We sell classroom technology to primary schools under our own brand and have it built under contract. Teachers want a transparent two-wheeled floor robot that children program from a tablet, that draws what they coded, and whose works they can see.

1. Drive straight, in arcs and in turns on the spot, at 200 mm/s or more, on tables, paper and smooth floors. Cross 2 mm edges.
2. Draw with ordinary felt pens, 8 to 10 mm across the barrel and up to 20 g. Lines must meet at a corner after a turn on the spot. The program raises the pen at least 4 mm clear of the paper. A child fits the pen without tools.
3. Count travel in steps of 1 mm or finer.
4. Sense distance ahead, nearby objects front and rear, a line on the floor, light and noise. Show coloured lights and play sounds.
5. Take Bluetooth commands from 8 m away.
6. Survive classroom handling: 30 N down on the pen, 50 N against a front sensor, and wheels forced round by hand.
7. Without its pen, fit a storage space 150 mm wide, 170 mm long and 120 mm high. Weigh no more than 550 g.
8. Run for 2 hours on a charge. Charge at 5 V from a micro USB-B lead, and on our charging tray. The tray has two spring contacts 34 mm apart, on a line 3 mm behind the wheel axle, which meet the robot's underside 7 to 9 mm above the tray.
9. Let school staff change the battery with one screwdriver and no loose screw. Comply with EN 71-1 and EN IEC 62115.
10. We expect 10,000 a year. Schools buy class sets, so cost matters: this is a mid-priced product, not a premium one.

**Design reasoning**

**What the brief asks of the machine**

I plan on 0.46 kg, or 4.5 N. Four cases size the parts:
- a wheel climbing a 2 mm edge
- a child twisting a wheel
- 30 N down on the pen
- 50 N on one eye of the distance sensor

**1. The pen stands at the midpoint of the axle**

A turn on the spot then leaves a dot, and corners close. A pen 20 mm behind the axle would leave more room for the drives, but would draw an arc of 20 mm radius at every corner.

**2. One gearbox, used twice, with its motor beside the pen**

Between the pen guide (20.2 mm across) and the wheel well at x = 39 there are 29 mm a side. A 25 mm motor in line with a 19 mm gear train needs 44. So each motor lies parallel to the axle, 16.9 mm ahead of it on the left and behind it on the right, and reaches inward past the pen. The right drive is the left one turned half round, so one set of moulds makes both.

**3. Gearing, torque and counting**

- Tyres of 70 mm cover 220 mm a turn, so 68 rpm gives 250 mm/s.
- Stages of 30:9, 30:10, 30:10 and 40:10 make 120:1. On 3.7 V the wheel runs free at 123 rpm and stalls at 0.125 N m. At 68 rpm that leaves 0.125 × (1 − 68/123) = 0.056 N m, against 0.04 rated.
- On a 2 mm edge a wheel carries about 1.9 N at a lever of √(35² − 33²) = 11.7 mm: 22 N mm of the 40.
- A two-pole magnet on the motor's rear shaft and two Hall latches give 4 × 120 = 480 counts a turn, 0.46 mm each. Timing the motors instead would drift as the cell empties.
- The wheel shaft runs in two bronze bushes, so the wheel's load bypasses the gears.

**4. A clutch for forced wheels**

I estimate that the teeth bear 0.37 N m. That is only 11 N at the tread, which a child easily exceeds. The output gear therefore sits on a 15° brass cone, pressed by a spring of about 50 N. Slip torque is 50 × 4.5 / sin 15° = 870 N mm times the friction, and drag at the spring's end adds up to 50 × 4.7 = 235 N mm times the friction: 0.2 N m at 0.18. It must stay between the motor's 0.125, or 0.14 on a full cell, and the teeth's 0.37, so the friction may lie between 0.17 and 0.33. The encoder does not see a slip.

**5. A heavy ball carries the tail**

A swivel castor kicks the tail sideways when the robot reverses, and spoils the line. A ball has no trailing side. A 19 mm steel ball weighs 28 g and sits 78 mm behind the axle. I estimate the centre of mass 13.8 mm behind the axle and 38.5 mm up:
- The ball carries 13.8 / 78 = 18% of the weight.
- The tail lifts at 9.81 × 13.8 / 38.5 = 3.5 m/s² of braking.
- Both motors at rated torque could give 2 × 0.04 / 0.035 / 0.46 = 5 m/s².

So the controller ramps every start and stop at 1.5 m/s².

**6. Three pen heights from one cam**

A solenoid would draw current for as long as the pen is up. A small gearmotor with a cam holds each height on a dwell. The radii are 6 mm for loading, 4 for drawing and 11 for travel. The child pushes the pen in at the loading height until it meets the paper. The low dwell then leaves 2 mm of float, so the pen follows the paper by its weight, and the high dwell lifts it 5 mm. At 11 mm radius the motor's 25 N mm give 2.3 N, against about 0.3 N of pen and sleeve. A slotted optical switch finds the cam's position.

Two rings of acetal fingers, closed to 6 and 7.2 mm, centre 8 to 10 mm barrels. Guide and sleeve taper alike, with 0.24 mm of play at the loading height.

**7. A clear shell that children can push on**

Dome and lower shell are polycarbonate, 1.9 and 2 mm thick. Acrylic is as clear, but cracks more easily at screw posts and in drops. The seam at 29 mm lies below the axle, so the dome lowers over the shafts through open slots.

The distance sensor is a stock ultrasonic module, 45 × 20 mm, with two 16 mm cans in 16.5 mm bores. A clear keeper in grooves of the dome backs its ends. With 50 N on one can, the board bends with 50 × 8.7 × 34.7 / 43.4 = 348 N mm, or 41 MPa in its 20 × 1.6 mm section.

**8. Electronics on show, battery underneath**

Two green boards sit above the drives, with eight colour LEDs, the microphone and the radio on the upper one. Small boards in nose and tail carry the proximity sensors. Two line sensors look down from 6 mm. The light sensor sits in the dome's peak.

A 1,500 mAh lithium cell holds 5.5 Wh; at an average of 2.5 W that is 2.2 h. With everything running it draws 1.2 A, which would empty it in 1.25 h. It lies in the tail behind a hatch with one captive screw. Two contact studs meet the tray's springs. Every lead to the dome has a plug and slack, so the dome can lie beside the chassis.

**Making it at 10,000 a year**

- Clear PC, injection moulded: dome, lower shell, hatch, keeper. The dome needs side slides for the wheel wells and a front slide for the sensor collars.
- ABS, moulded: hubs, gear cases and lids, frame, motor strap, button caps.
- Acetal, moulded: gears, pen sleeve and collet, ball seat. The cam is nylon, to run under acetal.
- TPE, moulded: tyres, stretched on.
- Brass: wheel shafts turned, then milled for the hub's flats; contact studs cold headed, thread rolled and nickel plated.
- Clutch springs coiled from spring steel; cell pad blanked from foam.
- Six types of circuit board.
- Bought: motors, bushes, pins, ball, cell, speaker, sensors, plugs, screws.

Moulded walls carry 0.6° of draft or more, apart from the pen slide at 0.55°, the tyres' tread, the gear teeth, and thin plates and short seats, which are plain.

**Assembly**

1. Fit insert, contacts, ball and seat, speaker and tail board to the lower shell.
2. Fit lift motor, cam, switch and pen sleeve to the frame.
3. Build both gearboxes, screw them to the frame, and add the line board.
4. Screw the frame into the lower shell with four screws from below.
5. Stack the two green boards and plug in the leads.
6. Fit light sensor, distance sensor, keeper and nose board in the dome. Plug it in and close it with four screws from below.
7. Screw on the wheels, fit the cell, close the hatch and calibrate on a drawn square.

For service, the hatch gives access to the cell. Four screws free the dome, and further screws the units under it.

**Check against the brief**

1. Speed: met, 250 mm/s. Straight runs, arcs and turns: each wheel has its own motor and encoder; accuracy to be tested. A 2 mm edge: torque and 6 mm of clearance suffice; grip to be tested.
2. Pen: lift met, 5 mm against 4, with the pen on the turning centre. Barrels of 8 to 10 mm fit by size, but acetal creeps, so the grip on a thin pen after a thick one was left in is to be tested. Closure of a drawn square to be tested.
3. Counting: met, 0.46 mm.
4. Sensors, lights and sound: all provided for; sensing ranges to be tested.
5. Bluetooth at 8 m: to be tested.
6. Handling:
   - 30 N on the pen: to be tested. The parked arm sees about 38 MPa at its root, from 30 × 9.6 N mm of bending and 30 × 9.1 of twist, but its joint to the 1 mm sleeve wall and a push in mid-stroke are unproven. The joint's stress must be worked out. In mid-stroke 30 N can act about 8 mm from the cam's shaft: 240 N mm, against the 100 at which its motor stalls. So the fingers must let the pen slip down to the paper below 12 N, or the lift needs a stronger gearmotor.
   - 50 N on a sensor: the board's 41 MPa is low against the 300 and more that FR4 bears; the whole mount to be tested.
   - Forced wheels: to be tested, since the clutch rests on an assumed friction.
7. Size: met, 131 × 150 × 106 mm. Mass: about 460 g by estimate, over my own 400 g budget but under 550; to be weighed.
8. Run time: 2.2 h by calculation in mixed use, but missed at 1.25 h if everything runs without a break; to be tested in lessons. Before release the 1.2 A must be measured and the cell must grow to at least 1.2 A × 2 h = 2,400 mAh, at the price of some weight and a longer charge. Ball, buttons and USB socket hem the bay in, so it must grow upward, with the tail board and speaker rearranged around it. The model still has the 1,500 mAh cell and the present tail layout. USB and tray contacts: met, with the studs about 8 mm above the tray once the tyres are stretched on.
9. Battery change: met, one captive screw. Both standards: to be tested.
10. Volume: the processes suit it. Cost: not costed; parts, moulds and assembly must be priced before release, and the buyer asked for a target.

Still open: there is no ballast, so a sudden reversal at full torque would rock the robot. Only the controller's ramp prevents it. That ramp must be proven to hold through stalls and resets, or the tail must get ballast.

design.py (build123d, millimetres) builds the pieces and their assembly, and ends with product, the parts list, where each made piece names the folder of its shop programs. Its other words: bodies: what moves as one, the first standing still; joins: how the copies of a body hold; joints: a tree, each at 0 in the pose drawn; holds_by: the pair that keeps a setting, or hand, or load; stops: copies that meet at the end of a range; couples: gears, screws, belts and cables; followers: pushed along until they touch; rolls: how it runs on the floor; springs: their two ends; cables: drawn only; order: each copy with the way it comes from, and how far; show: about six seconds of the product at work; slack: loose by nature, but captive; along: threaded on before the wire is fixed; yearly: how many are made in a year; spec: the ratings, loads, sizes and flows of such a product; drives: what moves each axis; tools: tool points with their payload. Part 1 of 3:

FILE: design.py
"""Clear-shelled two-wheeled classroom robot with a pen lift. The nose points to -y, the axle lies along x."""
from bisect import bisect
from functools import cache
from itertools import accumulate
from math import acos, atan2, cos, degrees, dist, pi, radians, sin, tan

from build123d import *


DRAFT, CORE_DRAFT = 0.6, 0.8
SIDES = (1, -1)  # left, right
BOARD = 1.6
PILOT_22, CLEAR_22, BOSS_22 = 1.7, 2.5, 4.8  # for 2.2 thread-forming screws
PILOT_26, CLEAR_26, BOSS_26 = 2.05, 2.9, 5.2  # for 2.6 thread-forming screws

# Wheels; along the axle from the tyre's inner face
AXLE_Z = 35
WHEEL_X = 40.5
TYRE_R, TYRE_W, TYRE_EDGE, SIDEWALL, SIDEWALL_R, STRETCH = 35, 24.5, 2.5, 1, 9, 0.6
RIM_R, RIM_END, FLANGE_R, FLANGE_Z, HUB_WALL, RIM_DRAFT = 33, 21, 32, 23, 1.6, 1
HUB_FACE, HUB_DISH_R, HUB_CENTRE, HUB_CENTRE_R = 24.2, 28, 20, 5
SPOKES, SPOKE_HALF_ANGLE, SPOKE_R, SPOKE_RISE, SPOKE_PHASE = 3, 20, 30, 0.9, 16
POCKET_MOUTH = [(11.5, 22), (27, 21), (27, 50), (11.5, 49)]  # radius, angle
POCKET_FLOOR = [(14, 29), (18.5, 29), (18.5, 43), (14, 43)]
POCKET_Z = 16.5
HUB_BOSS_D, HUB_BOSS_Z, HUB_SEAT, HUB_RECESS_D = 9.6, 6.5, 16, 6.4

# Shells. Rows: z, nose, widest line and tail along y, half width, fullness ahead of and behind the widest line
SEAM_Z, WALL, DISH_WALL, DISH_RIM, LIP_H, LIP_INSET, LIP_PLAY = 29, 1.9, 2, 2.4, 1.5, 1.2, 0.25
DOME = [
    (SEAM_Z, -57, -13, 93, 62.5, 2.3, 1.87),
    (35, -56.4, -11.5, 91.5, 61.5, 2.28, 1.86),
    (42, -54.8, -9.5, 88.6, 59.4, 2.25, 1.84),
    (50, -52, -7, 84.2, 55.6, 2.24, 1.81),
    (58, -48, -4.5, 78.5, 51.2, 2.23, 1.79),
    (66, -43, -1.5, 71.5, 46.6, 2.2, 1.79),
    (74, -37.3, 1, 63.4, 41.7, 2.15, 1.82),
    (82, -30.5, 4, 54.4, 35.7, 2.1, 1.87),
    (89, -23.6, 6.5, 45.9, 29.7, 2.05, 1.92),
    (95, -16.5, 8.5, 38, 23.7, 2, 1.97),
    (100, -9, 10.3, 30.8, 17.6, 2, 2),
    (103.6, -1, 11.5, 24.4, 11.4, 2, 2),
    (105.6, 7, 12, 17.2, 4.6, 2, 2),
]
RIM_Z, FLOOR_Z = SEAM_Z - 0.6, 8.5  # the dome stands on its posts, and leaves a groove at the seam
DISH = [
    (RIM_Z, *DOME[0][1:]),
    (22.8, -54.7, -12.6, 90.1, 60.1, 2.3, 1.88),
    (17.3, -47.4, -10.6, 81.2, 52.8, 2.3, 1.93),
    (13, -38.5, -7.8, 67.3, 43.2, 2.3, 2),
    (10.2, -30.5, -4.9, 51.8, 33.3, 2.3, 2.05),
    (FLOOR_Z, -23.5, -2, 36, 23.5, 2.3, 2.1),
]
WELL_R, WELL_X, FLANK_X, FLANK_Y, WING_EDGE = 37.5, 39, 37, 39.3, 0.6
FLAT_X, FLAT_FRONT, FLAT_REAR = 40.8, -32, 35.5
AXLE_NOTCH = 13.4
PEN_HOLE = 11.5
PEAK_Y, PEAK_D, PEAK_Z, SOCKET_D, SOCKET_Z = 16.5, 14, 104.2, 11, 94
PEAK_RING, PEAK_WINDOW, PEAK_RELIEF = (7.4, 9.4), 3, 0.3
SOCKET_FLARE = 2.7  # the socket's root carries the wall round the peak's recess
SKID_Y, SKID_D, SKID_Z = -39, 3, 12.2
POSTS = [(32.3, -31.5, SEAM_Z, 48), (31, 33, 52, 66)]  # x, y, foot, end of the hole
COUNTERBORE, CUP_WALL = 5.6, 1.5

# Nose: HC-SR04 range finder and the strip board under it
FINDER_W, FINDER_H, FINDER_Y, FINDER_Z = 45, 20, -41.6, 45.7
CAN_D, CAN_X, CAN_L, CAN_BORE, COLLAR_D, COLLAR_H = 16, 13, 12.2, 16.5, 19.7, 1
MESH_Z, MESH_DOME_D, MESH_DOME_H = 11, 7, 0.5
FINDER_PIN_Z, FINDER_PITCH = FINDER_Z - FINDER_H / 2 + 1.5, 2.54
KEEPER_W, KEEPER_T, KEEPER_Y, KEEPER_TOP, KEEPER_BAR, KEEPER_RIB, KEEPER_PLAY, WEB_T = 50.6, 1.8, -38.7, 52, 12, 1.6, 0.2, 1.4  # behind the range finder
STRIP_Z, STRIP_POST, STRIP_HOLE_TOP = 30.6, (28.5, -38), 46
STRIP_OUTLINE = [(32, -35), (39, -42), (38, -45), (20, -50.5)]
HEADLIGHT = (18, -46.6, 0)  # x, y, degrees outward
OUTER_LAMP, INNER_LAMP = (34, -42.6, 35), (27, -45, 35)  # at both ends the emitter stands on the right of its receiver
LAMP_RISE, LAMP_LEG, LAMP_PITCH = 2.4, 1.2, 2.54

# Green boards
MAIN_Z, SPACER_H = 64.9, 5
TOP_Z = MAIN_Z + BOARD + SPACER_H
BOARD_W, TOP_FRONT, TOP_REAR, TOP_CORNER = 70, -27, 31, 16
MAIN_FRONT, MAIN_WAIST, MAIN_TAB_W, MAIN_REAR, MAIN_CORNER = -28, 27, 52, 47, 12
RGB_LEDS = [(26, -20), (27.5, -6), (27.5, 8), (26, 22)]
RADIO_AT, RADIO_SIZE = (-14.5, 7.5), (12, 22, 2.4)
CHARGE_LAMP = (6, 15)
MICROPHONE_AT, MICROPHONE_D, MICROPHONE_H = (-8, -17), 6, 2.7

# Gearbox, 120:1
CASE_X, CASE_WALL, CASE_H, LID_ROOM, LID_H, EAR_T = 19.8, 1.5, 10.2, 14, 16, 2.8
TONGUE_T, TONGUE_H, TONGUE_PLAY, RIB_T, RIB_H, RIB_L = 0.7, 0.8, 0.1, 1, 6, 10
MODULE, SHIFT, BACKLASH, PRESSURE = 0.6, 0.45, 0.12, 20
MOTOR_TEETH, WHEEL_TEETH, PINION_TEETH, OUTPUT_TEETH = 9, 30, 10, 40
GEAR_Z, GEAR_STEP, WHEEL_T, CLUSTER_L, OUTPUT_T, GEAR_ROOM = 3.4, 2.6, 2, 5.1, 2.6, 0.6
OUTPUT_Z, OUTPUT_SPREAD, ROOT_R, GATE_WELL, GATE_WELL_H = 11, 0.25, 0.2, (4.4, 13.6), 0.6  # the spread makes room for the last pinion's shift
MOTOR_PINION_Z, MOTOR_PINION_L = 3, 4
PIN_D, PIN_L, PIN_Z, PIN_BOSS_D = 2, 14, 0.9, 4.3  # ISO 2338, shut in between case and lid
PIN_A_ANGLE, PIN_B_ANGLE, MOTOR_ANGLE = 110, 5, 185
LID_EARS = [(-20.5, -0.9, 37.5), (19.4, 7.8, 166)]  # x, y, the way to the wall
FOOT_Y, FOOT_H, HORN_Y, HORN_H = 16.5, 6.7, 21.5, 7
MOTOR_W, MOTOR_H, MOTOR_L, MOTOR_BOSS_D, MOTOR_SCREWS, MOTOR_SHAFT_D, MOTOR_FLAT = 20, 15, 25, 6.2, 12.3, 2, 0.7  # 130 frame size
ENCODER_T, ENCODER_TAB, ENCODER_PADS_Y, MAGNET_Z, MAGNET_D, MAGNET_T = 1, (11, 11), 9.2, -30.8, 9, 2.5
BUSH_BORE, BUSH_D, BUSH_L, BUSH_BOSS_D = 6, 9, 4, 12.6  # ISO 2795
SHOULDER_D, SHOULDER_T = 6.6, 1.2  # each bush is shut in between its shoulder and the shaft's collar
JOURNAL_D, COLLAR_OF_SHAFT, HUB_FLATS, END_PLAY = 5.95, 8, 5, 0.2
# Slip clutch: 50 N of spring seat the output gear on a cone. It slips at about 0.2 N m, between the motor's 0.125 and the 0.37 that the teeth bear
CONE_D, CONE_ANGLE, OUTPUT_HUB_D, OUTPUT_HUB_L, OUTPUT_WELL, OUTPUT_WELL_H = 10, 15, 10.8, 1, (13, 19), 0.8
SPRING_WIRE, SPRING_D, SPRING_COILS, SPRING_FREE = 1.2, 10.6, 2, 10.7
CLIP, CLIP_Z, GROOVE_W = (5, 11, 0.7), 2.5, 0.8  # DIN 6799: groove, outside, thickness
SPRING_Z = CLIP_Z + CLIP[2]
SPRING_L = round(OUTPUT_Z - OUTPUT_HUB_L - SPRING_Z, 1)
SHAFT_Z = CASE_WALL - BUSH_L
SHAFT_COLLAR = (BUSH_L + END_PLAY, LID_ROOM - SHAFT_Z - END_PLAY)
CONE_L = (CONE_D - COLLAR_OF_SHAFT) / 2 / tan(radians(CONE_ANGLE))
SHAFT_CONE, SHAFT_GROOVE = OUTPUT_Z + OUTPUT_T - SHAFT_Z, CLIP_Z - SHAFT_Z
SHAFT_HUB_SEAT = WHEEL_X + HUB_BOSS_Z - CASE_X - SHAFT_Z
SHAFT_FLAT_L, SHAFT_THREAD, SHAFT_THREAD_L = 7.8, 3, 8
SHAFT_L = SHAFT_HUB_SEAT + SHAFT_FLAT_L

# Frame and pen lift. The sleeve is parked at its loading height: there a pen is pushed in until it meets the paper
FRAME_Z, FRAME_T, FRAME_W, FRAME_FRONT, FRAME_REAR, FENCE_H, FRAME_RIB_Y = 17.5, 1.8, 47, -21, 24.6, 3.6, 5.2
DECK_Z = FRAME_Z + FRAME_T
LEG_AT, LEG_Z, LEG_TOP = (29, 10.5), 14, 20.8
GUIDE_D, GUIDE_Z, GUIDE_TOP, GUIDE_PLAY, SLIDE_DRAFT = 20.2, 7, 40.3, 0.24, 0.55  # guide and sleeve taper alike
SLEEVE_D, SLEEVE_WALL, SLEEVE_Z, SHOULDER_Z, PEN_BORE = 17.2, 1, 9.5, 35.3, 11.6
FINGERS, FINGER_T, SLIT, KNEE_D, COLLET_FLANGE, GATE_FLAT = 6, 1, 1.2, 8.4, 1, 0.6
SHEAR, SHEAR_L, SPIGOT_PLAY = 0.2, 1.2, 0.05  # the collet's shear joint: the band that melts, a side and along, and the play of the pilot ahead of it
# Two rings of fingers grip and centre barrels of 8 to 10: root, knee, ridge and top along z, and the ridge's diameter
UPPER_FINGERS, LOWER_FINGERS = (38.5, 52, 56.5, 58.8, 6), (12.5, 23.5, 26.7, 28, 7.2)
CAM_DOWN, CAM_LOAD, CAM_UP, CAM_NOSE, LOAD_DWELL, UP_DWELL = 4, 6, 11, 2, 72, 40  # three dwells, a third of a turn apart: 2 of float and 5 of lift
CAM_X, CAM_T, CAM_WALL, LIFT_Y, LIFT_Z = 9.5, 3.5, 1.4, 17, 26.5
CAM_ROOM = (0.35, 1)  # in the deck's slot, toward the motor and away from it: the post stops the cam before the slot's edge can
ARM_Z, ARM_W, ARM_T, ARM_ANGLE, ARM_REACH = LIFT_Z + CAM_LOAD, 3.6, 5, 30, 9.5
FLAG_T, FLAG_Z, FLAG_REACH = 1.2, 29.2, 17.2
PEN_DOWN = CAM_DOWN - CAM_LOAD - 0.3
LIFT_X, LIFT_W, LIFT_H, LIFT_L, LIFT_GEAR_L, LIFT_SHAFT_D, LIFT_SHAFT_FLAT = 8, 12, 10, 24, 9, 3, 1  # N20 frame size
STRAP_X, STRAP_SCREWS, STRAP_W, STRAP_T, CRADLE_X = -12.5, 17.4, 5.4, 1.8, 3.5
LIMIT_Y, LIMIT_Z, LIMIT_SIZE, LIMIT_FLANGE, LIMIT_FORK, LIMIT_GAP, LIMIT_HOLES, LIMIT_PINS = -14.6, 23.5, (24.5, 6.3, 10.8), 3.1, 11.9, 3.1, 19, (7.6, 2.54, 3)  # TCST2103
LINE_Z, LINE_TOP, LINE_SCREW, LINE_SENSOR, LINE_SENSOR_SIZE, LINE_SENSOR_Z = 13, 19.8, (15.5, -14.2), (5, -18), (5.8, 10.2), 6
LINE_OUTLINE = [(18.5, -11.2), (18.5, -18), (10, -27.5)]
LINE_SENSOR_HOLES = [((1.9, 0), 2.5), ((-1.9, 0), 2.5), ((-2.45, -4.65), 1)]  # TCRT5000: place from its middle and diameter, for its two clips and its peg

# Tail and underside
CELL_SIZE, CELL_Y, CELL_Z, CELL_ROOM, BAY_WALL = (45, 34, 10), 48.5, 20, 0.6, 1.8  # 103443 pouch cell, 45 long with its protection board
BAY_W, BAY_L, BAY_TOP = CELL_SIZE[0] + 2 * CELL_ROOM, CELL_SIZE[1] + 2 * CELL_ROOM, CELL_Z + CELL_SIZE[2]
BAY_REAR = CELL_Y + BAY_L / 2
HATCH_Z, HATCH_T, HATCH_PLAY, HATCH_SCREW, HATCH_EAR, HATCH_TAB_X, HATCH_TAB_W = 16, 2, 0.2, (-4, 27.4), 7, 18.4, 7
HATCH_THREAD, HATCH_SCREW_L, WAIST_D, WAIST_L, INSERT_D, INSERT_L = 3, 6, 2.2, 2.6, 4, 4
RETAINER = (5, 2.4, 0.5)  # outside, bore, thickness: the thread is driven through it once, and it keeps the screw in the hatch
HATCH_SEAT = HATCH_Z + HATCH_T
PAD_SIZE, PAD_CORNER = (34, 24, 3), 3  # squeezed by a third
NOOK_X, NOOK_W, NOOK_CORNER = -37.5, 14.2, 5  # at the bay's end, for the cell's plug, its lead and a finger
TAIL_Z, TAIL_SCREW = 33, (37.8, 54.8)
TAIL_OUTLINE = [(26, 29.3), (26, 38.5), (35, 38.5), (41.5, 42), (41.5, 55), (35, 65), (20.3, 65), (20.3, 43)]
REAR_EMITTER, REAR_RECEIVER = (38, 43.8, 125), (37, 49.2, 125)
USB_AT, USB_SIZE, USB_RECESS = (30.5, 44.7), (7.5, 2.6, 6.4), (12.4, 8.6)  # micro USB-B socket, and room for its plug
BUTTON_AT, BUTTON_D, BUTTON_Z, BUTTON_SEAT, BUTTON_FLANGE, BUTTON_TRAVEL = (31, 60.5), 9, 16, 24, 1.2, 2
SWITCH_W, SWITCH_STEM = 5.8, 2.5
SPEAKER_Y, SPEAKER_D, SPEAKER_Z, SPEAKER_RIM = 63, 28, 35.5, 1.6
GRILLE_X, GRILLE_Y, GRILLE_SLOT = (19, 22.4, 25.8), 72.5, (2.2, 4.6)
# The ball rolls over an edge of 3, and its 28 g put a sixth of the robot's weight on the tail
BALL_D, BALL_Y, CASTOR_BORE, CASTOR_MOUTH, CASTOR_D, CASTOR_Z, CASTOR_TOP, CASTOR_SCREW_X = 19, 78, 19.5, 18.2, 23, 6, 26, 13
SEAT_D, SEAT_SIZE = 10, (32, 13, 2.2)
CONTACT_AT, CONTACT_D, CONTACT_PITCH, CONTACT_L, CONTACT_NECK, CONTACT_GRIP, CONTACT_HEAD_D, CONTACT_HEAD_H = (17, 3), 3, 0.5, 8, 2, 3.5, 6, 1
TAG_D, TAG_T, TAG_L, TAG_BARREL, NUT_FLATS, NUT_H = 5.5, 0.5, 8.5, 2.2, 5.5, 2.4

# Plugs and solder points: x, y, and the angle of the row. A lying plug's mouth looks to -y before it is turned
PITCH, WIRE, PLUG_T, PLUG_H, LYING_L = 1.27, 1.15, 4.2, 8, 7
LIGHT_PLUG, LIGHT_PLUG_H = (9.5, -7.5, 0), 15.5
LINE_PLUG, LINE_PLUG_H = (-20, -9, 90), 12.5
LINK_PLUG, LINK_PLUG_H, LINK_PADS = (-12, 38.5, 45), 11, (20, 9, 90)
REAR_PLUG, REAR_PLUG_H, REAR_PADS = (-22, 35.3, 45), 12.5, (-7, 39, 0)
STRIP_PLUG, NOSE_PLUG = (11, -22.5, 0), (-6, -42, -90)
LIFT_PLUG, SIGNAL_PLUG, SIGNAL_PADS = (-27, -17.5, 0), (26, -19, 0), (16.5, -16, 0)
MOTOR_PLUGS, MOTOR_PITCH = [(-9.5, MAIN_FRONT + LYING_L / 2, 0), (0, MAIN_REAR - LYING_L / 2, 180)], 2  # flush with the main board's edges
TAIL_PLUG, TAIL_PADS = (-21, MAIN_REAR - LYING_L / 2, 180), (-19, 39, 0)
CELL_PLUG, SUPPLY_PADS, SUPPLY_PLUG = (-28, 45.9, 90), (-23, 45.9, 90), (19, 43.5, 0)
CELL_PITCH, CELL_PLUG_T, CELL_PLUG_H = 3, 6, 10
SPEAKER_PLUG = (10, MAIN_REAR - LYING_L / 2, 180)
FINDER_PADS, FINDER_PLUG, FINDER_PLUG_AT = (9.5, -17, 0), (12, 4.4, 11), (11.5, -32.3, 49.3)
LINE_PADS, DOCK_PLUG = (0, -25.6, 0), (8, 33, 0)


def polar(r, angle, centre=(0, 0)):
    return centre[0] + r * cos(radians(angle)), centre[1] + r * sin(radians(angle))


def both(x, y):
    return [(x, y), (-x, y)]


def corners(x, y):
    return both(x, y) + both(x, -y)


def symmetric(points):
    return points + [(-x, y) for x, y in reversed(points)]


def lean(height, draft=DRAFT):
    return abs(height) * tan(radians(draft))


PIN_A = polar(MODULE * (OUTPUT_TEETH + PINION_TEETH) / 2 + OUTPUT_SPREAD, PIN_A_ANGLE)
PIN_B = polar(MODULE * (WHEEL_TEETH + PINION_TEETH) / 2, PIN_B_ANGLE, PIN_A)
MOTOR_AT = polar(MODULE * (WHEEL_TEETH + MOTOR_TEETH) / 2, MOTOR_ANGLE, PIN_A)
MOTOR_SCREWS_AT = [(MOTOR_AT[0] + s * MOTOR_SCREWS / 2, MOTOR_AT[1]) for s in SIDES]
STACK_SCREWS = corners(CASE_X, HORN_Y)
STRAP_SCREWS_AT = [(STRAP_X, LIFT_Y + s * STRAP_SCREWS / 2) for s in SIDES]
MAIN_FACE, TOP_FACE, STRIP_FACE, TAIL_FACE = (z + BOARD for z in (MAIN_Z, TOP_Z, STRIP_Z, TAIL_Z))
LIMIT_SCREWS = both(LIMIT_HOLES / 2, LIMIT_Y)
FRONT_EMITTERS = [INNER_LAMP, (-OUTER_LAMP[0], OUTER_LAMP[1], -OUTER_LAMP[2])]
FRONT_RECEIVERS = [(-x, y, -angle) for x, y, angle in reversed(FRONT_EMITTERS)]
PEN_OVER = round(AXLE_Z + MOTOR_AT[1] - MOTOR_H / 2 - SHOULDER_Z, 2)  # a pen that is pulled out lifts the sleeve's flag against the left motor
UP = (Align.CENTER, Align.CENTER, Align.MIN)
DOWN = (Align.CENTER, Align.CENTER, Align.MAX)
CUT = Mode.SUBTRACT


def peg(d, root, tip, mode=Mode.ADD, draft=DRAFT):
    """A drafted boss or cored hole from z = root to z = tip, d across at its tip."""
    radii = (d / 2 + lean(tip - root, draft), d / 2)
    with Locations((0, 0, min(root, tip))):
        Cone(*(radii if tip > root else radii[::-1]), abs(tip - root), align=UP, mode=mode)


def bore(d, z0, z1, mode=CUT):
    """A plain cylinder from z0 up to z1."""
    with Locations((0, 0, z0)):
        Cylinder(d / 2, z1 - z0, align=UP, mode=mode)


def pilot(d, mouth, end, mode=CUT):
    """The cored hole for a thread-forming screw, which enters at z = mouth."""
    peg(d + 0.1 - 2 * lean(end - mouth, CORE_DRAFT), mouth, end, mode, CORE_DRAFT)


def lead_in(d, z, way, size=0.3):
    """Chamfers the mouth, at z, of a hole that runs up (1) or down (-1) from there."""
    peg(d - 0.1, z, z + way * (size + 0.05), CUT, 45)


def pad(x0, x1, y0, y1, root, tip, radius=0, draft=DRAFT):
    """A drafted block from z = root to z = tip, with these edges at its tip."""
    grown = lean(tip - root, draft)
    with BuildPart() as block:
        for z, g in ((root, grown), (tip, 0)):
            with BuildSketch(Plane.XY.offset(z)), Locations(((x0 + x1) / 2, (y0 + y1) / 2)):
                size = (abs(x1 - x0) + 2 * g, abs(y1 - y0) + 2 * g)
                RectangleRounded(*size, radius + g) if radius else Rectangle(*size)
        loft(ruled=True)
    return block.part


def plan(z, nose, widest, tail, half, n_nose, n_tail, inset=0):
    """The shell's egg-shaped outline at one height."""
    fine = []
    for k in range(361):
        c, s = cos(pi * k / 360), sin(pi * k / 360)
        n, reach = (n_tail, tail - widest - inset) if c > 0 else (n_nose, widest - nose - inset)
        norm = (abs(c) ** n + abs(s) ** n) ** (1 / n)
        fine.append(Vector((half - inset) * s / norm, widest + reach * c / norm, z))
    run = [0, *accumulate((b - a).length for a, b in zip(fine, fine[1:]))]
    spots = [(bisect(run, s := run[-1] * k / 12) - 1, s) for k in range(1, 12)]
    side = [fine[i] + (fine[i + 1] - fine[i]) * ((s - run[i]) / (run[i + 1] - run[i])) for i, s in spots]
    points = [fine[0], *side, fine[-1], *(Vector(-p.X, p.Y, z) for p in reversed(side))]
    return Wire([Edge.make_spline(points, periodic=True, parameters=list(range(len(points) + 1)))])


def skin(rows, wall=0, past=0, rim=0):
    """The solid inside a shell's rows; with a wall, the room inside that, which runs past the seam. A rim is a thicker wall there."""
    way, sections = (1 if rows[-1][0] > rows[0][0] else -1), []
    for k, (z, nose, widest, tail, half, *fullness) in enumerate(rows):
        a, b = rows[max(k - 1, 0)], rows[min(k + 1, len(rows) - 1)]
        slopes = [atan2(abs(b[0] - a[0]), abs(b[i] - a[i])) for i in (1, 3, 4)]
        drop = -way * wall * sum(map(cos, slopes)) / 3
        ins = [(wall + way * drop * cos(t)) / sin(t) for t in slopes]
        if k == 0:
            drop, ins = -way * past, [max(inset, rim) for inset in ins]
        if k == len(rows) - 1:
            drop, ins = -way * wall, [wall / 5] * 3
        sections.append(plan(z + drop, nose + ins[0], widest, tail - ins[1], half - ins[2], *fullness))
    return Solid.make_loft(sections)


def lip(inset, height):
    """The plug that gives the lower shell its lip and the dome its rebate."""
    return Solid.make_loft([plan(RIM_Z - 0.3, *DOME[0][1:], inset), plan(SEAM_Z + height, *DOME[0][1:], inset + 0.15)], ruled=True)


def wheel_well():
    """The left wheel's well in the dome, with the flat above it and the notch for the axle."""
    with BuildPart() as well:
        with Locations(Plane.YZ.shift_origin((0, 0, AXLE_Z))):
            peg(2 * WELL_R, 90, WELL_X, draft=1)
        add(Plane.YZ * pad(FLAT_FRONT, FLAT_REAR, AXLE_Z, 85, 90, FLAT_X, draft=1))
        with BuildSketch(Plane.YZ.offset(FLANK_X - 2)), Locations((0, AXLE_Z - 10)):
            SlotCenterToCenter(20, AXLE_NOTCH, rotation=90)
        extrude(amount=6)
    return well.part


def wing_edges(shell, z0, z1):
    """The edges at which a shell's skin breaks off ahead of and behind the tyres."""
    beside = lambda edge: abs(edge.center().X) > WELL_X + 5 and abs(abs(edge.center().Y) - WELL_R) < 1
    return shell.edges().filter_by(beside).filter_by_position(Axis.Z, z0, z1)


@cache
def dome_outside():
    with BuildPart() as dome:
        with Locations(*[Plane.XZ.shift_origin((s * CAN_X, 0, FINDER_Z)) for s in SIDES]):
            peg(COLLAR_D, 40, 60)
        add(skin(DOME, -COLLAR_H), mode=Mode.INTERSECT)
        add(skin(DOME))
        with Locations(*[Plane.XZ.shift_origin((s * CAN_X, 0, FINDER_Z)) for s in SIDES]):
            peg(CAN_BORE, 60, 42.5, CUT)
        add([wheel_well(), mirror(wheel_well(), Plane.YZ, mode=Mode.PRIVATE)], mode=CUT)
        fillet(wing_edges(dome, SEAM_Z + 1, 45), WING_EDGE)
        peg(PEN_HOLE, 110, 97, CUT)
        with Locations((0, PEAK_Y)):
            peg(PEAK_D, 110, PEAK_Z, CUT, 20)
            peg(PEAK_RING[1], PEAK_Z, PEAK_Z - PEAK_RELIEF, CUT, 20)
            peg(PEAK_RING[0], PEAK_Z - PEAK_RELIEF, PEAK_Z, draft=20)
            peg(PEAK_WINDOW, PEAK_Z, PEAK_Z - PEAK_RELIEF, CUT, 20)
    return dome.part


@cache
def dome_room():
    with BuildPart() as room:
        add(skin(DOME, WALL, past=1))
        for s in SIDES:
            add(pad(s * FLANK_X, s * 70, -FLANK_Y, FLANK_Y, 90, SEAM_Z - 2), mode=CUT)
            edge, foot = FINDER_W / 2, FINDER_Z - FINDER_H / 2
            front, rear = KEEPER_Y - 2 * KEEPER_PLAY, KEEPER_Y + KEEPER_T + 1.5 * KEEPER_PLAY
            for inner, end in ((-0.9, FINDER_Y - 0.2), (0.5, front)):  # ribs that seat and guide the range finder
                add(pad(s * (edge + inner), s * (edge + 1.6), -58, end, 70, foot), mode=CUT)
            for y0, y1 in ((front - WEB_T, front), (rear, rear + WEB_T)):  # webs to the post, with the keeper's groove between them
                add(pad(s * (edge + 0.5), s * STRIP_POST[0], y0, y1, 70, foot), mode=CUT)
        add(lip(LIP_INSET - LIP_PLAY, LIP_H + LIP_PLAY))
        for x, y, foot, end in POSTS:
            with Locations(*both(x, y)):
                peg(BOSS_26, 90, foot, CUT)
                pilot(PILOT_26, foot - 0.5, end, Mode.ADD)
        with Locations(*both(*STRIP_POST)):
            peg(BOSS_22, 70, STRIP_Z + BOARD, CUT)
            pilot(PILOT_22, STRIP_Z + 1, STRIP_HOLE_TOP, Mode.ADD)
        with Locations((0, PEAK_Y)):
            peg(PEAK_D, 106, SOCKET_Z, CUT)
            peg(PEAK_D, PEAK_Z, PEAK_Z - SOCKET_FLARE, CUT, 45)
            peg(SOCKET_D + 0.1, SOCKET_Z - 1, PEAK_Z - WALL)
    return room.part


def make_dome():
    with BuildPart() as dome:
        add(dome_outside())
        add(dome_room(), mode=CUT)
    return dome.part


def cups():
    """The lower shell's screw cups: places, and the height of their tops."""
    return [(both(x, y), foot) for x, y, foot, _ in POSTS] + [(corners(*LEG_AT), LEG_Z)]


def bay(grown, root, tip):
    return pad(-BAY_W / 2 - grown, BAY_W / 2 + grown, CELL_Y - BAY_L / 2 - grown, CELL_Y + BAY_L / 2 + grown, root, tip, 1 + grown)


def hatch_ear(grown, root, tip):
    x, y, half = *HATCH_SCREW, HATCH_EAR / 2 + grown
    return pad(x - half, x + half, y - half, y + 10, root, tip, half - 0.5)


def nook(grown, root, tip):
    y, half = CELL_PLUG[1], NOOK_W / 2 + grown
    return pad(NOOK_X - grown, NOOK_CORNER + 1 - BAY_W / 2, y - half, y + half, root, tip, NOOK_CORNER + grown)


def hatch_tabs(grown, y0, y1, root, tip):
    return [pad(s * (HATCH_TAB_X - HATCH_TAB_W / 2 - grown), s * (HATCH_TAB_X + HATCH_TAB_W / 2 + grown), BAY_REAR + y0, BAY_REAR + y1, root, tip) for s in SIDES]


def around(at, size, grown):
    return at[0] - size[0] / 2 - grown, at[0] + size[0] / 2 + grown, at[1] - size[1] / 2 - grown, at[1] + size[1] / 2 + grown


@cache
def underside_cuts():
    """All that is sunk into the lower shell from below"""
    usb_z = TAIL_Z - USB_SIZE[2]
    with BuildPart() as cuts:
        for s in SIDES:
            add(pad(s * WELL_X, s * 70, 2 - FLANK_Y, FLANK_Y - 2, 0, SEAM_Z + LIP_H, 1.5))
            add(pad(*around((s * LINE_SENSOR[0], LINE_SENSOR[1]), LINE_SENSOR_SIZE, 0.4), 0, 13))
        for places, top in cups():
            with Locations(*places):
                peg(COUNTERBORE, 0, top - CUP_WALL)
                bore(CLEAR_26, top - 2, top, Mode.ADD)
        add([bay(0, 0, BAY_TOP), nook(0, 0, TAIL_Z), hatch_ear(0.3, 0, HATCH_SEAT)])
        with Locations(HATCH_SCREW):
            bore(INSERT_D, HATCH_SEAT - 1, HATCH_Z + HATCH_SCREW_L + 0.8, Mode.ADD)
        add(pad(*around(USB_AT, USB_RECESS, 0), 0, usb_z, 1.5))
        add(pad(*around(USB_AT, USB_SIZE, 0.4), usb_z - 1, usb_z + CUP_WALL))
        with Locations(*both(*BUTTON_AT)):
            peg(BUTTON_D + 0.5, 0, BUTTON_SEAT)
        add([pad(*around(spot, GRILLE_SLOT, 0), 12, 26, 1) for x in GRILLE_X for spot in both(x, GRILLE_Y)])
        peg(GUIDE_D + 0.8, 0, 13)
        with Locations(*both(*CONTACT_AT)):
            add(pad(*around((0, 0), (CONTACT_D, CONTACT_D), 0.05), 0, FLOOR_Z + CONTACT_GRIP))
    return cuts.part


@cache
def topside_cuts():
    """All that is sunk into the lower shell from above"""
    with BuildPart() as cuts:
        with BuildSketch(Plane.XZ.shift_origin((0, 0, 0)).offset(-BALL_Y)):
            r, top = CASTOR_BORE / 2, CASTOR_TOP + 1
            Polygon((0, CASTOR_Z), (CASTOR_MOUTH / 2, CASTOR_Z), (r, BALL_D / 2 - 1.2), (r + lean(top), top), (0, top), align=None)
        revolve(axis=Axis((0, BALL_Y, 0), (0, 0, 1)))
        with Locations(*both(CASTOR_SCREW_X, BALL_Y)):
            pilot(PILOT_22, CASTOR_TOP + 0.5, CASTOR_TOP - 5, Mode.ADD)
        with Locations(*both(*TAIL_SCREW)):
            pilot(PILOT_22, TAIL_Z + 0.5, 21.5, Mode.ADD)
        add(hatch_tabs(0.5, -1, 3, TAIL_Z, HATCH_SEAT))  # sills for the hatch's tabs
    return cuts.part


@cache
def dish_midwall():
    return skin(DISH, DISH_WALL / 2, past=0.5)


def make_lower_shell():
    roof, usb_z = BAY_TOP + BAY_WALL, TAIL_Z - USB_SIZE[2]
    with BuildPart() as room:
        add(skin(DISH, DISH_WALL, LIP_H + 1, DISH_RIM))
        for s in SIDES:
            add(pad(s * FLANK_X, s * 70, -FLANK_Y, FLANK_Y, 0, SEAM_Z + 3), mode=CUT)
    with BuildPart() as speaker_seat:  # open toward the grille
        with Locations((0, SPEAKER_Y)):
            peg(SPEAKER_D, roof - 1, SPEAKER_Z)
            peg(SPEAKER_D - 3, SPEAKER_Z + 1, roof - 2, CUT)
        add(bay(BAY_WALL - 0.3, 0, SPEAKER_Z), mode=Mode.INTERSECT)
    with BuildPart() as fittings:
        for places, top in cups():
            with Locations(*places):
                peg(COUNTERBORE + 2 * CUP_WALL, 0, top)
        for s in SIDES:  # the front cups are joined to the flanks
            add(pad(s * POSTS[0][0], s * (FLANK_X + 0.5), POSTS[0][1] - 3.2, POSTS[0][1] + 3.2, 0, RIM_Z - 0.2))
        add([bay(BAY_WALL, 0, roof), nook(CUP_WALL, 0, roof)])
        add(hatch_ear(0.3 + CUP_WALL, 0, HATCH_SEAT + CUP_WALL))
        with Locations(HATCH_SCREW):
            peg(INSERT_D + 2 * BAY_WALL, HATCH_SEAT, HATCH_Z + HATCH_SCREW_L + 0.8 + CUP_WALL)
        add(speaker_seat.part)
        add(pad(*around(USB_AT, USB_RECESS, CUP_WALL), 0, usb_z + CUP_WALL, 3))
        with Locations(*both(*BUTTON_AT)):
            peg(BUTTON_D + 2.8, 0, BUTTON_SEAT)
        for s in SIDES:  # the buttons' wells are joined to the bay
            add(pad(s * BAY_W / 2, s * BUTTON_AT[0], BUTTON_AT[1] - 3, BUTTON_AT[1] + 3, 0, BUTTON_SEAT))
        with Locations(*both(*TAIL_SCREW)):
            peg(BOSS_22, 0, TAIL_Z)
        with Locations(*both(CASTOR_SCREW_X, BALL_Y)):
            peg(BOSS_22, 0, CASTOR_TOP)
        with Locations((0, BALL_Y)):
            peg(CASTOR_D, 0, CASTOR_TOP)
        with Locations(*both(*CONTACT_AT)):
            peg(CONTACT_HEAD_D + 1, 0, FLOOR_Z + CONTACT_GRIP)
        add(Solid.make_box(200, 200, 40, Plane((-100, -100, RIM_Z - 40))) - dish_midwall(), mode=CUT)
    with BuildPart() as shell:
        add(skin(DISH))
        add(lip(LIP_INSET, LIP_H))
        add(pad(*around((0, LINE_SENSOR[1]), (2 * LINE_SENSOR[0] + LINE_SENSOR_SIZE[0], LINE_SENSOR_SIZE[1]), 1.4), FLOOR_Z + 1.5, LINE_SENSOR_Z, 1.5, 30))
        with Locations((0, BALL_Y)):
            peg(CASTOR_D, CASTOR_TOP - 1, CASTOR_Z + 3, draft=1)
            peg(CASTOR_MOUTH + 2, CASTOR_Z + 3, CASTOR_Z, draft=25)
        with Locations((0, SKID_Y, SKID_Z + SKID_D / 2)):
            Sphere(SKID_D / 2)
        add(room.part, mode=CUT)
        add(fittings.part)
        add([underside_cuts(), topside_cuts()], mode=CUT)
        with Locations(Plane.YZ.shift_origin((0, 0, AXLE_Z))):
            Cylinder(AXLE_NOTCH / 2, 2 * WHEEL_X, mode=CUT)
        fillet(wing_edges(shell, FLOOR_Z, RIM_Z - 1), WING_EDGE)
    return shell.part


def make_tyre():
    """Moulded small, and stretched onto the hub; its lip closes over the rim."""
    rim, lip_r = RIM_R - STRETCH, FLANGE_R - STRETCH / 3
    with BuildPart() as tyre:
        with BuildSketch(Plane.XZ) as section:
            Polygon((SIDEWALL_R, 0), (TYRE_R, 0), (TYRE_R, TYRE_W), (FLANGE_R, TYRE_W), (FLANGE_R, HUB_FACE), (lip_r, FLANGE_Z), (rim, RIM_END),
                    (rim - lean(RIM_END - SIDEWALL, RIM_DRAFT), SIDEWALL), (SIDEWALL_R, SIDEWALL), align=None)
            fillet(section.vertices().group_by(Axis.X)[-1], TYRE_EDGE)
        revolve(axis=Axis.Z)
    return tyre.part


def hub_pocket(wall, side):
    """One of the hub's six funnel-shaped pockets; with a wall, the bulge behind it."""
    with BuildPart() as pocket:
        for outline, z, grown in ((POCKET_FLOOR, POCKET_Z - wall, wall * 0.6), (POCKET_MOUTH, HUB_FACE + 0.2, wall * 1.2)):
            with BuildSketch(Plane.XY.offset(z)):
                Polygon(*[polar(r, side * angle) for r, angle in outline][::side], align=None)
                if wall:
                    offset(amount=grown, kind=Kind.INTERSECTION)
        loft(ruled=True)
    return pocket.part


def make_hub():
    step, inner, tip = HUB_FACE - HUB_WALL, RIM_R - HUB_WALL + 0.2, HUB_CENTRE_R + 2.5
    with BuildPart() as spoke:
        with BuildSketch(Plane.XZ):
            Polygon((4, HUB_CENTRE - 1), (SPOKE_R, HUB_FACE - 1), (SPOKE_R, HUB_FACE), (SPOKE_R - 1.5, HUB_FACE + SPOKE_RISE), (4, HUB_CENTRE + SPOKE_RISE), align=None)
        revolve(axis=Axis.Z)
        with BuildSketch(Plane.XY.offset(HUB_CENTRE - 2)) as wedge:
            Polygon((0, 0), polar(40, -SPOKE_HALF_ANGLE), polar(40, SPOKE_HALF_ANGLE), align=None)
            fillet(wedge.vertices().sort_by(Axis.X)[0], tip * sin(radians(SPOKE_HALF_ANGLE)))
        extrude(amount=10, mode=Mode.INTERSECT)
    with BuildPart() as room:
        with BuildSketch(Plane.XZ) as section:
            Polygon((0, 0), (inner, 0), (inner - lean(step, RIM_DRAFT), step), (HUB_DISH_R, step), (HUB_CENTRE_R, HUB_CENTRE - HUB_WALL), (0, HUB_CENTRE - HUB_WALL), align=None)
            fillet(section.vertices().group_by(Axis.Y)[-1].sort_by(Axis.X)[-1], 2.5)
        revolve(axis=Axis.Z)
        with PolarLocations(0, SPOKES):
            add([hub_pocket(HUB_WALL, s) for s in SIDES], mode=CUT)
            add(pad(0, RIM_R, -0.5, 0.5, HUB_FACE, HUB_BOSS_Z + 4, draft=CORE_DRAFT), mode=CUT)
        peg(HUB_BOSS_D, HUB_FACE, HUB_BOSS_Z, CUT, RIM_DRAFT)
    with BuildPart() as hub:
        with BuildSketch(Plane.XZ):
            Polygon((0, SIDEWALL), (RIM_R - 0.5, SIDEWALL), (RIM_R - lean(RIM_END - SIDEWALL - 0.5, RIM_DRAFT), SIDEWALL + 0.5), (RIM_R, RIM_END), (FLANGE_R, FLANGE_Z), (FLANGE_R, HUB_FACE),
                    (HUB_DISH_R, HUB_FACE), (HUB_CENTRE_R, HUB_CENTRE), (0, HUB_CENTRE), align=None)
        revolve(axis=Axis.Z)
        add(room.part, mode=CUT)
        with PolarLocations(0, SPOKES):
            add([hub_pocket(0, s) for s in SIDES], mode=CUT)
            add(spoke.part)
        peg(HUB_RECESS_D, HUB_FACE, HUB_SEAT, CUT, RIM_DRAFT)
        peg(SHAFT_THREAD + 0.3, HUB_BOSS_Z, HUB_SEAT + 1, CUT, RIM_DRAFT)
        with BuildSketch(Plane.XY.offset(HUB_BOSS_Z)):
            Circle(BUSH_BORE / 2 + 0.1)
            Rectangle(HUB_FLATS + 0.24, 10, mode=Mode.INTERSECT)
        extrude(amount=SHAFT_FLAT_L + 0.1, taper=CORE_DRAFT, mode=CUT)
    return hub.part


def make_wheel_shaft():
    r, collar, groove, (z0, z1) = JOURNAL_D / 2, COLLAR_OF_SHAFT / 2, CLIP[0] / 2, SHAFT_COLLAR
    with BuildPart() as shaft:
        with BuildSketch(Plane.XZ):
            Polygon((0, 0), (r - 0.3, 0), (r, 0.3), (r, z0), (collar, z0),
                    (collar, SHAFT_GROOVE), (groove, SHAFT_GROOVE), (groove, SHAFT_GROOVE + GROOVE_W), (collar, SHAFT_GROOVE + GROOVE_W),
                    (collar, SHAFT_CONE - CONE_L), (CONE_D / 2, SHAFT_CONE), (CONE_D / 2, z1), (r, z1),
                    (r, SHAFT_L - 0.4), (r - 0.4, SHAFT_L), (0, SHAFT_L), align=None)
        revolve(axis=Axis.Z)
        with Locations(*[(s * (HUB_FLATS / 2 + 2), 0, SHAFT_HUB_SEAT) for s in SIDES]):
            Box(4, 10, SHAFT_L, align=UP, mode=CUT)
        bore(SHAFT_THREAD, SHAFT_L - SHAFT_THREAD_L, SHAFT_L)
        bore(SHAFT_THREAD - 0.5, SHAFT_L - SHAFT_THREAD_L - 2, SHAFT_L)
        lead_in(SHAFT_THREAD, SHAFT_L, -1)
    return shaft.part


def make_clutch_spring():
    return ring(SPRING_D, SPRING_D - 2 * SPRING_WIRE, SPRING_L)


def gear_face(teeth, shift):
    """Involute teeth, one on +x. Pinions are shifted out; the wheels carry the backlash."""
    small, angle = teeth < 17, radians(PRESSURE)
    r = MODULE * teeth / 2
    base, root, tip = r * cos(angle), r + MODULE * (shift - 1.25), r + MODULE * (shift + (0.85 if small else 1))
    thick = MODULE * (pi / 2 + 2 * shift * tan(angle)) - (0 if small else BACKLASH)
    involute = lambda a: tan(a) - a
    half = lambda at: degrees(thick / 2 / r + involute(angle) - involute(acos(min(base / at, 1))))
    radii = [root, *(max(base, root) + (tip - max(base, root)) * k / 4 for k in range(1, 5))]
    with BuildSketch() as face:
        with BuildLine():
            for k in range(teeth):
                at, step = 360 * k / teeth, 360 / teeth
                for s in SIDES:
                    Spline(*[polar(q, at + s * half(q)) for q in radii])
                Line(polar(tip, at - half(tip)), polar(tip, at + half(tip)))
                Line(polar(root, at + half(root)), polar(root, at + step - half(root)))
        make_face()
        if teeth == OUTPUT_TEETH:
            fillet(face.vertices().filter_by(lambda corner: Vector(corner).length < root + 0.01), ROOT_R)
    return face.sketch


def tip_r(teeth, shift):
    return MODULE * (teeth / 2 + 1 + shift)


def flatted(d, flat, play=0):
    """The section of a shaft with one flat, that far from its axis."""
    with BuildSketch() as section:
        Circle((d + play) / 2)
        with Locations((0, -flat - play / 2)):
            Rectangle(d + 1, d, align=(Align.CENTER, Align.MAX), mode=CUT)
    return section.sketch


def make_motor_pinion():
    with BuildPart() as pinion:
        extrude(gear_face(MOTOR_TEETH, SHIFT), MOTOR_PINION_L)
        extrude(flatted(MOTOR_SHAFT_D, MOTOR_FLAT, -0.04), MOTOR_PINION_L, mode=CUT)
    return pinion.part


def make_cluster_gear():
    """The gate lies in a well, clear of the ring on which the gear runs and of the next gear's pinion."""
    with BuildPart() as gear:
        extrude(gear_face(WHEEL_TEETH, -SHIFT), WHEEL_T)
        extrude(gear_face(PINION_TEETH, SHIFT), CLUSTER_L)
        add(ring(GATE_WELL[1], GATE_WELL[0], GATE_WELL_H), mode=CUT)
        bore(PIN_D + 0.12, 0, CLUSTER_L)
    return gear.part


def make_output_gear():
    with BuildPart() as gear:
        extrude(gear_face(OUTPUT_TEETH, 0), OUTPUT_T)
        bore(OUTPUT_HUB_D, -OUTPUT_HUB_L, 0, Mode.ADD)
        with Locations((0, 0, OUTPUT_T - OUTPUT_WELL_H)):
            add(ring(OUTPUT_WELL[1], OUTPUT_WELL[0], OUTPUT_WELL_H), mode=CUT)
        peg(COLLAR_OF_SHAFT, OUTPUT_T, OUTPUT_T - CONE_L, CUT, CONE_ANGLE)
        bore(COLLAR_OF_SHAFT + 0.2, -OUTPUT_HUB_L, 0)
    return gear.part


def belt(circles, grown=0):
    """The outline of a belt round these circles, which are listed anticlockwise as centre and radius."""
    pairs = list(zip(circles, circles[1:] + circles[:1]))
    normals = [degrees(atan2(b[1] - a[1], b[0] - a[0]) - acos(round((ra - rb) / dist(a, b), 12))) for (a, ra), (b, rb) in pairs]
    with BuildSketch() as outline:
        with BuildLine():
            for k, ((a, ra), (b, rb)) in enumerate(pairs):
                CenterArc(a, ra + grown, normals[k - 1], (normals[k] - normals[k - 1]) % 360)
                if dist(a, b) > abs(ra - rb) + 0.01:
                    Line(polar(ra + grown, normals[k], a), polar(rb + grown, normals[k], b))
        make_face()
    return outline.sketch


def case_outline(grown):
    """The room of the gears and of the motor's screws."""
    wheel = tip_r(WHEEL_TEETH, -SHIFT) + GEAR_ROOM
    return belt([((0, 0), tip_r(OUTPUT_TEETH, 0) + GEAR_ROOM), (PIN_B, wheel), (PIN_A, wheel), (MOTOR_SCREWS_AT[1], 2.6)], grown)


def case_block(grown, root, tip):
    with BuildPart() as block:
        loft([Pos(0, 0, root) * case_outline(grown + lean(tip - root)), Pos(0, 0, tip) * case_outline(grown)], ruled=True)
    return block.part


def make_gear_case():
    foot, horn = DECK_Z - AXLE_Z, MAIN_Z - AXLE_Z
    with BuildPart() as case:
        add(case_block(CASE_WALL, 0, CASE_H))
        with BuildSketch():
            Polygon(*symmetric([(FOOT_Y, foot), (FOOT_Y, foot + FOOT_H), (12, -4), (16, 12), (HORN_Y, horn - HORN_H), (HORN_Y, horn - 2), (HORN_Y - 8, horn - 6)]), align=None)
        extrude(amount=CASE_WALL)
        add(case_block(TONGUE_T, CASE_H, CASE_H + TONGUE_H))
        for s, horn_pin in zip(SIDES, (PIN_B, MOTOR_AT)):  # ribs from the horns and the feet to the wall
            for (x, y), (to_x, to_y) in (((s * HORN_Y, horn - HORN_H + 1), horn_pin), ((s * FOOT_Y, foot + FOOT_H - 1), (0, 0))):
                with Locations(Location((x, y, 0), degrees(atan2(to_y - y, to_x - x)))):
                    add(pad(0, RIB_L, -RIB_T / 2, RIB_T / 2, 0, RIB_H))
        for x, y, way in LID_EARS:
            with Locations(Location((x, y, 0), way)):
                add(pad(-BOSS_22 / 2, 3, -BOSS_22 / 2, BOSS_22 / 2, 0, CASE_H, 2.2))
                pilot(PILOT_22, CASE_H, CASE_WALL)
        with Locations(*[Plane.ZX.shift_origin((s * FOOT_Y, 0, 0)) for s in SIDES]):
            bore(BOSS_22, foot, foot + FOOT_H, Mode.ADD)
            pilot(PILOT_22, foot, foot + FOOT_H)
        with Locations(*[Plane.ZX.shift_origin((s * HORN_Y, 0, 0)) for s in SIDES]):
            bore(BOSS_22, horn - HORN_H, horn, Mode.ADD)
            pilot(PILOT_22, horn, horn - HORN_H + 1.2)
        peg(BUSH_BOSS_D, 0, SHAFT_Z - SHOULDER_T)
        add(case_block(-lean(CASE_H), CASE_H + TONGUE_H, CASE_WALL), mode=CUT)
        for pin, z in ((PIN_A, GEAR_Z), (PIN_B, GEAR_Z + GEAR_STEP)):
            with Locations(pin):
                peg(PIN_BOSS_D, CASE_WALL, z - 0.1, draft=1.5)
                bore(PIN_D - 0.02, PIN_Z, z)
        bore(BUSH_D - 0.08, SHAFT_Z, CASE_WALL)
        lead_in(BUSH_D, CASE_WALL, -1, 0.4)
        peg(BUSH_D - 0.08, CASE_WALL, CASE_WALL - 1.2, CUT, 3)
        peg(SHOULDER_D, SHAFT_Z, SHAFT_Z - SHOULDER_T, CUT, 3)
        with Locations(MOTOR_AT):
            bore(MOTOR_BOSS_D + 0.1, 0, CASE_WALL)
        with Locations(*MOTOR_SCREWS_AT):
            bore(2.2, 0, CASE_WALL)
    return case.part

def make_gear_lid():
    with BuildPart() as lid:
        add(case_block(CASE_WALL - lean(LID_H - CASE_H), CASE_H, LID_H))
        for x, y, way in LID_EARS:
            with Locations(Location((x, y, 0), way)):
                add(pad(-BOSS_22 / 2, 3, -BOSS_22 / 2, BOSS_22 / 2, CASE_H, CASE_H + EAR_T, 2.2))
                bore(CLEAR_22, CASE_H, CASE_H + EAR_T)
        peg(BUSH_BOSS_D - 0.2, LID_H, LID_ROOM + BUSH_L + SHOULDER_T)
        add(case_block(-lean(LID_ROOM - CASE_H), CASE_H, LID_ROOM), mode=CUT)
        add(case_block(TONGUE_T + TONGUE_PLAY, CASE_H, CASE_H + TONGUE_H + TONGUE_PLAY), mode=CUT)
        with Locations(PIN_B):
            peg(PIN_BOSS_D, LID_ROOM, GEAR_Z + GEAR_STEP + CLUSTER_L + 0.3, draft=1.5)
        with Locations(MOTOR_AT):  # keeps the pinion on the motor's shaft
            peg(MOTOR_SHAFT_D + 0.6, LID_ROOM, MOTOR_PINION_Z + MOTOR_PINION_L + 0.5, draft=1)
        with Locations(PIN_A, PIN_B):
            bore(PIN_D + 0.1, CASE_H, PIN_Z + PIN_L + 0.3)
        bore(BUSH_D - 0.08, LID_ROOM, LID_ROOM + BUSH_L)
        lead_in(BUSH_D, LID_ROOM, 1, 0.4)
        peg(BUSH_D - 0.08, LID_ROOM, LID_ROOM + 1.2, CUT, 3)
        peg(SHOULDER_D, LID_ROOM + BUSH_L, LID_ROOM + BUSH_L + SHOULDER_T, CUT, 3)
    return lid.part


def make_frame():
    seat = LIFT_Z - LIFT_H / 2
    y0, y1 = LIFT_Y - LIFT_W / 2, LIFT_Y + LIFT_W / 2
    with BuildPart() as frame:
        with BuildSketch(Plane.XY.offset(FRAME_Z)):
            with Locations((0, (FRAME_FRONT + FRAME_REAR) / 2)):
                RectangleRounded(FRAME_W, FRAME_REAR - FRAME_FRONT, 3)
            RectangleRounded(2 * LEG_AT[0] + 7, 2 * LEG_AT[1] + 7, 3.4)
            with Locations(STRAP_SCREWS_AT[0]):
                Circle(STRAP_W / 2)
            with Locations((CAM_X - CAM_ROOM[0], FRAME_REAR)):
                RectangleRounded(CAM_T + sum(CAM_ROOM), 2 * (FRAME_REAR - LIFT_Y + CAM_UP - 1.8), 1.5, align=(Align.MIN, Align.CENTER), mode=CUT)
            with Locations((HATCH_SCREW[0], FRAME_REAR)):
                RectangleRounded(HATCH_EAR + 4.6, 6.4, 2, mode=CUT)
        extrude(amount=FRAME_T)
        for places, boss, hole, foot, top in ((corners(*LEG_AT), BOSS_26, PILOT_26, LEG_Z, LEG_TOP), (both(*LINE_SCREW), BOSS_22, PILOT_22, LINE_Z + BOARD, LINE_TOP)):
            with Locations(*places):
                peg(boss, FRAME_Z, foot)
                peg(boss - 0.4, DECK_Z, top)
                pilot(hole, foot, top)
        with Locations(*corners(CASE_X, FOOT_Y)):
            bore(CLEAR_22, FRAME_Z, DECK_Z)
        for s in SIDES:  # fences that set both gearboxes on one line, and ribs from them to the pen guide
            add(pad(s * (CASE_X - 1.3), s * (CASE_X - 0.1), -8, 8, DECK_Z, DECK_Z + FENCE_H))
            add([pad(s * 8, s * (CASE_X - 0.7), y - 0.7, y + 0.7, DECK_Z, DECK_Z + FENCE_H) for y in (FRAME_RIB_Y, -FRAME_RIB_Y)])
        # Pen guide, slotted for the sleeve's arm and flag
        peg(GUIDE_D, DECK_Z, GUIDE_TOP)
        peg(GUIDE_D, FRAME_Z, GUIDE_Z)
        peg(sleeve_d(GUIDE_Z) + GUIDE_PLAY, GUIDE_TOP, GUIDE_Z, CUT, SLIDE_DRAFT)
        lead_in(sleeve_d(GUIDE_TOP) + GUIDE_PLAY, GUIDE_TOP, -1)
        for angle, half, floor in ((ARM_ANGLE, ARM_W / 2 + 0.25, ARM_Z + PEN_DOWN), (-90, FLAG_T / 2 + 0.5, FLAG_Z + PEN_DOWN - 0.4)):
            with Locations(Rot(0, 0, angle)):
                add(pad(0, GUIDE_D / 2 + 1, -half, half, GUIDE_TOP, floor), mode=CUT)
        # Cradle of the lift motor
        for x in (STRAP_X, CRADLE_X):
            add(pad(x - 0.7, x + 0.7, y0 - 1.3, y1 + 1.3, DECK_Z, LIFT_Z))
            add(pad(x - 2, x + 2, y0 - 0.1, y1 + 0.1, LIFT_Z, seat), mode=CUT)
        for x in (LIFT_X + 0.65, LIFT_X - LIFT_L - 0.75):
            add(pad(x - 0.5, x + 0.5, y0 + 1, y1 - 1, DECK_Z, seat + 2))
        for x, y in STRAP_SCREWS_AT:
            way = 1 if y < LIFT_Y else -1
            add(pad(x - 0.7, x + 0.7, y, y + way * BOSS_22 / 2, DECK_Z, LIFT_Z))
            with Locations((x, y)):
                peg(BOSS_22, DECK_Z, LIFT_Z + LIFT_H / 2)
                pilot(PILOT_22, LIFT_Z + LIFT_H / 2, DECK_Z + 3)
        # A post that keeps the eccentric on its shaft, and the two of the limit switch
        add(pad(CAM_X + CAM_T + 0.5, CAM_X + CAM_T + 2, y0 + 0.5, LIFT_Y - LIFT_SHAFT_D / 2 - 0.4, FRAME_Z, LIFT_Z + 1))
        with Locations(*LIMIT_SCREWS):
            peg(BOSS_26, DECK_Z, LIMIT_Z)
            pilot(PILOT_26, LIMIT_Z, FRAME_Z)
    return frame.part


def sleeve_d(z):
    return SLEEVE_D + 2 * (z - SHOULDER_Z) * tan(radians(SLIDE_DRAFT))


def finger_section(root, knee, ridge, top, grip_d):
    """Up the outside of a finger, and down its inside."""
    r, bend = PEN_BORE / 2, KNEE_D / 2
    return [(r + FINGER_T, root), (bend + FINGER_T, knee), (bend + FINGER_T - 0.1, top), (bend + FINGER_T - 0.6, top), (grip_d / 2, ridge), (bend, knee), (r, root)]


def finger_slits(root, knee, ridge, top, grip_d):
    with BuildPart() as slits, PolarLocations(0, FINGERS, 180 / FINGERS):
        add(pad(2, PEN_BORE / 2 + 2, -SLIT / 2, SLIT / 2, top + 1, root))
    return slits.part


def make_pen_sleeve():
    foot, shoulder = sleeve_d(SLEEVE_Z) / 2, SHOULDER_Z - 0.8
    inside, rail = foot - SLEEVE_WALL, CAM_X + CAM_T / 2
    elbow = rail * tan(radians(ARM_ANGLE))
    with BuildSketch() as arm:
        with Locations((rail, elbow)):
            Circle(ARM_W / 2)
            Rectangle(ARM_W, LIFT_Y + ARM_REACH - elbow, align=(Align.CENTER, Align.MIN))
            Rectangle(dist((0, 0), (rail, elbow)) - inside, ARM_W, ARM_ANGLE, (Align.MAX, Align.CENTER))
    with BuildPart() as sleeve:
        with BuildSketch(Plane.XZ):
            Polygon((inside, SLEEVE_Z), (foot, SLEEVE_Z), (SLEEVE_D / 2, SHOULDER_Z), *finger_section(*UPPER_FINGERS),
                    (inside - lean(shoulder - SLEEVE_Z, SLIDE_DRAFT), shoulder), align=None)
        revolve(axis=Axis.Z)
        add(finger_slits(*UPPER_FINGERS), mode=CUT)
        for z in (ARM_Z, ARM_Z + ARM_T):
            extrude(Pos(0, 0, SHOULDER_Z) * arm.sketch, z - SHOULDER_Z, taper=DRAFT)
        add(pad(-FLAG_T / 2, FLAG_T / 2, -FLAG_REACH, -inside - 0.3, SHOULDER_Z, FLAG_Z))
    return sleeve.part


def make_pen_collet():
    """Centres the pen near its nib. Its spigot is welded into the sleeve's foot by ultrasound, in a nest that backs the sleeve's wall:
    the band of the shear joint, drawn as moulded, melts until the flange seats. A flat on the flange keeps the gate clear of the guide."""
    foot, root, end = sleeve_d(SLEEVE_Z) / 2, LOWER_FINGERS[0], SLEEVE_Z - COLLET_FLANGE
    spigot = lambda rise, proud: (foot - SLEEVE_WALL - lean(rise, SLIDE_DRAFT) + proud, SLEEVE_Z + rise)
    with BuildPart() as collet:
        with BuildSketch(Plane.XZ):
            Polygon((PEN_BORE / 2 + lean(root - end), end), (foot - 0.1, end), (foot - 0.1, SLEEVE_Z), spigot(0, SHEAR), spigot(SHEAR_L, SHEAR),
                    spigot(SHEAR_L + SHEAR + SPIGOT_PLAY, -SPIGOT_PLAY), spigot(root - 0.5 - SLEEVE_Z, -SPIGOT_PLAY), *finger_section(*LOWER_FINGERS), align=None)
        revolve(axis=Axis.Z)
        add(finger_slits(*LOWER_FINGERS), mode=CUT)
        add(pad(foot - GATE_FLAT, foot + 1, -foot, foot, SLEEVE_Z, end), mode=CUT)
    return collet.part


def cam_outline(grown):
    """The loading dwell is uppermost; a third of a turn brings the lowest one there, and the next third the highest."""
    nose = lambda r, angle: (polar(r - CAM_NOSE, angle), CAM_NOSE)
    return belt([((0, 0), CAM_LOAD), nose(CAM_LOAD, 90 + LOAD_DWELL / 2), ((0, 0), CAM_DOWN),
                 nose(CAM_UP, 330 - UP_DWELL / 2), ((0, 0), CAM_UP), nose(CAM_UP, 330 + UP_DWELL / 2)], grown)


def make_eccentric():
    with BuildPart() as cam:
        loft([cam_outline(0), Pos(0, 0, CAM_T) * cam_outline(-lean(CAM_T))], ruled=True)
        extrude(flatted(LIFT_SHAFT_D, LIFT_SHAFT_FLAT, -0.06), CAM_T, mode=CUT)
        with BuildSketch(Plane.XY.offset(CAM_WALL)) as pocket:
            add(cam_outline(-CAM_WALL))
            Circle(LIFT_SHAFT_D / 2 + CAM_WALL, mode=CUT)
            fillet(pocket.vertices().sort_by_distance((0, 0, 0))[:2], 0.6)
        extrude(amount=CAM_T, mode=CUT)
    return cam.part


def make_motor_strap():
    with BuildPart() as strap:
        with BuildSketch():
            SlotCenterToCenter(STRAP_SCREWS, STRAP_W, rotation=90)
            with GridLocations(0, STRAP_SCREWS, 1, 2):
                Circle(CLEAR_22 / 2, mode=CUT)
        extrude(amount=STRAP_T)
        for s in SIDES:
            add(pad(s * (STRAP_W / 2 - 1.2), s * (STRAP_W / 2 - 0.1), -LIFT_W / 2, LIFT_W / 2, STRAP_T, STRAP_T + 1.2))
    return strap.part


def make_finder_keeper():
    """Slides up into the dome's grooves, behind the range finder, and stands on the strip board. Its z runs toward the nose."""
    height, edge, gap = KEEPER_TOP - STRIP_FACE, FINDER_W / 2, KEEPER_Y - FINDER_Y - BOARD
    with BuildPart() as keeper:
        with BuildSketch() as arch:
            Rectangle(KEEPER_W, height, align=(Align.CENTER, Align.MIN))
            Rectangle(2 * (edge - KEEPER_RIB - 1.5), 2 * (height - KEEPER_BAR), mode=CUT)
            fillet(arch.vertices().group_by(Axis.Y)[-1], 1.5)
            fillet(arch.vertices().group_by(Axis.Y)[1], 5)
        extrude(amount=KEEPER_T)
        for s in SIDES:  # ribs that back the board's ends, and toes under the webs
            add(pad(s * (edge - KEEPER_RIB), s * edge, 0.5, height - 0.5, KEEPER_T, KEEPER_T + gap - 0.05))
            add(pad(s * (edge + 0.8), s * (edge + 0.8 + KEEPER_RIB), 0.5, FINDER_Z - FINDER_H / 2 - STRIP_FACE - KEEPER_PLAY, KEEPER_T, KEEPER_T + 1.6))
    return keeper.part
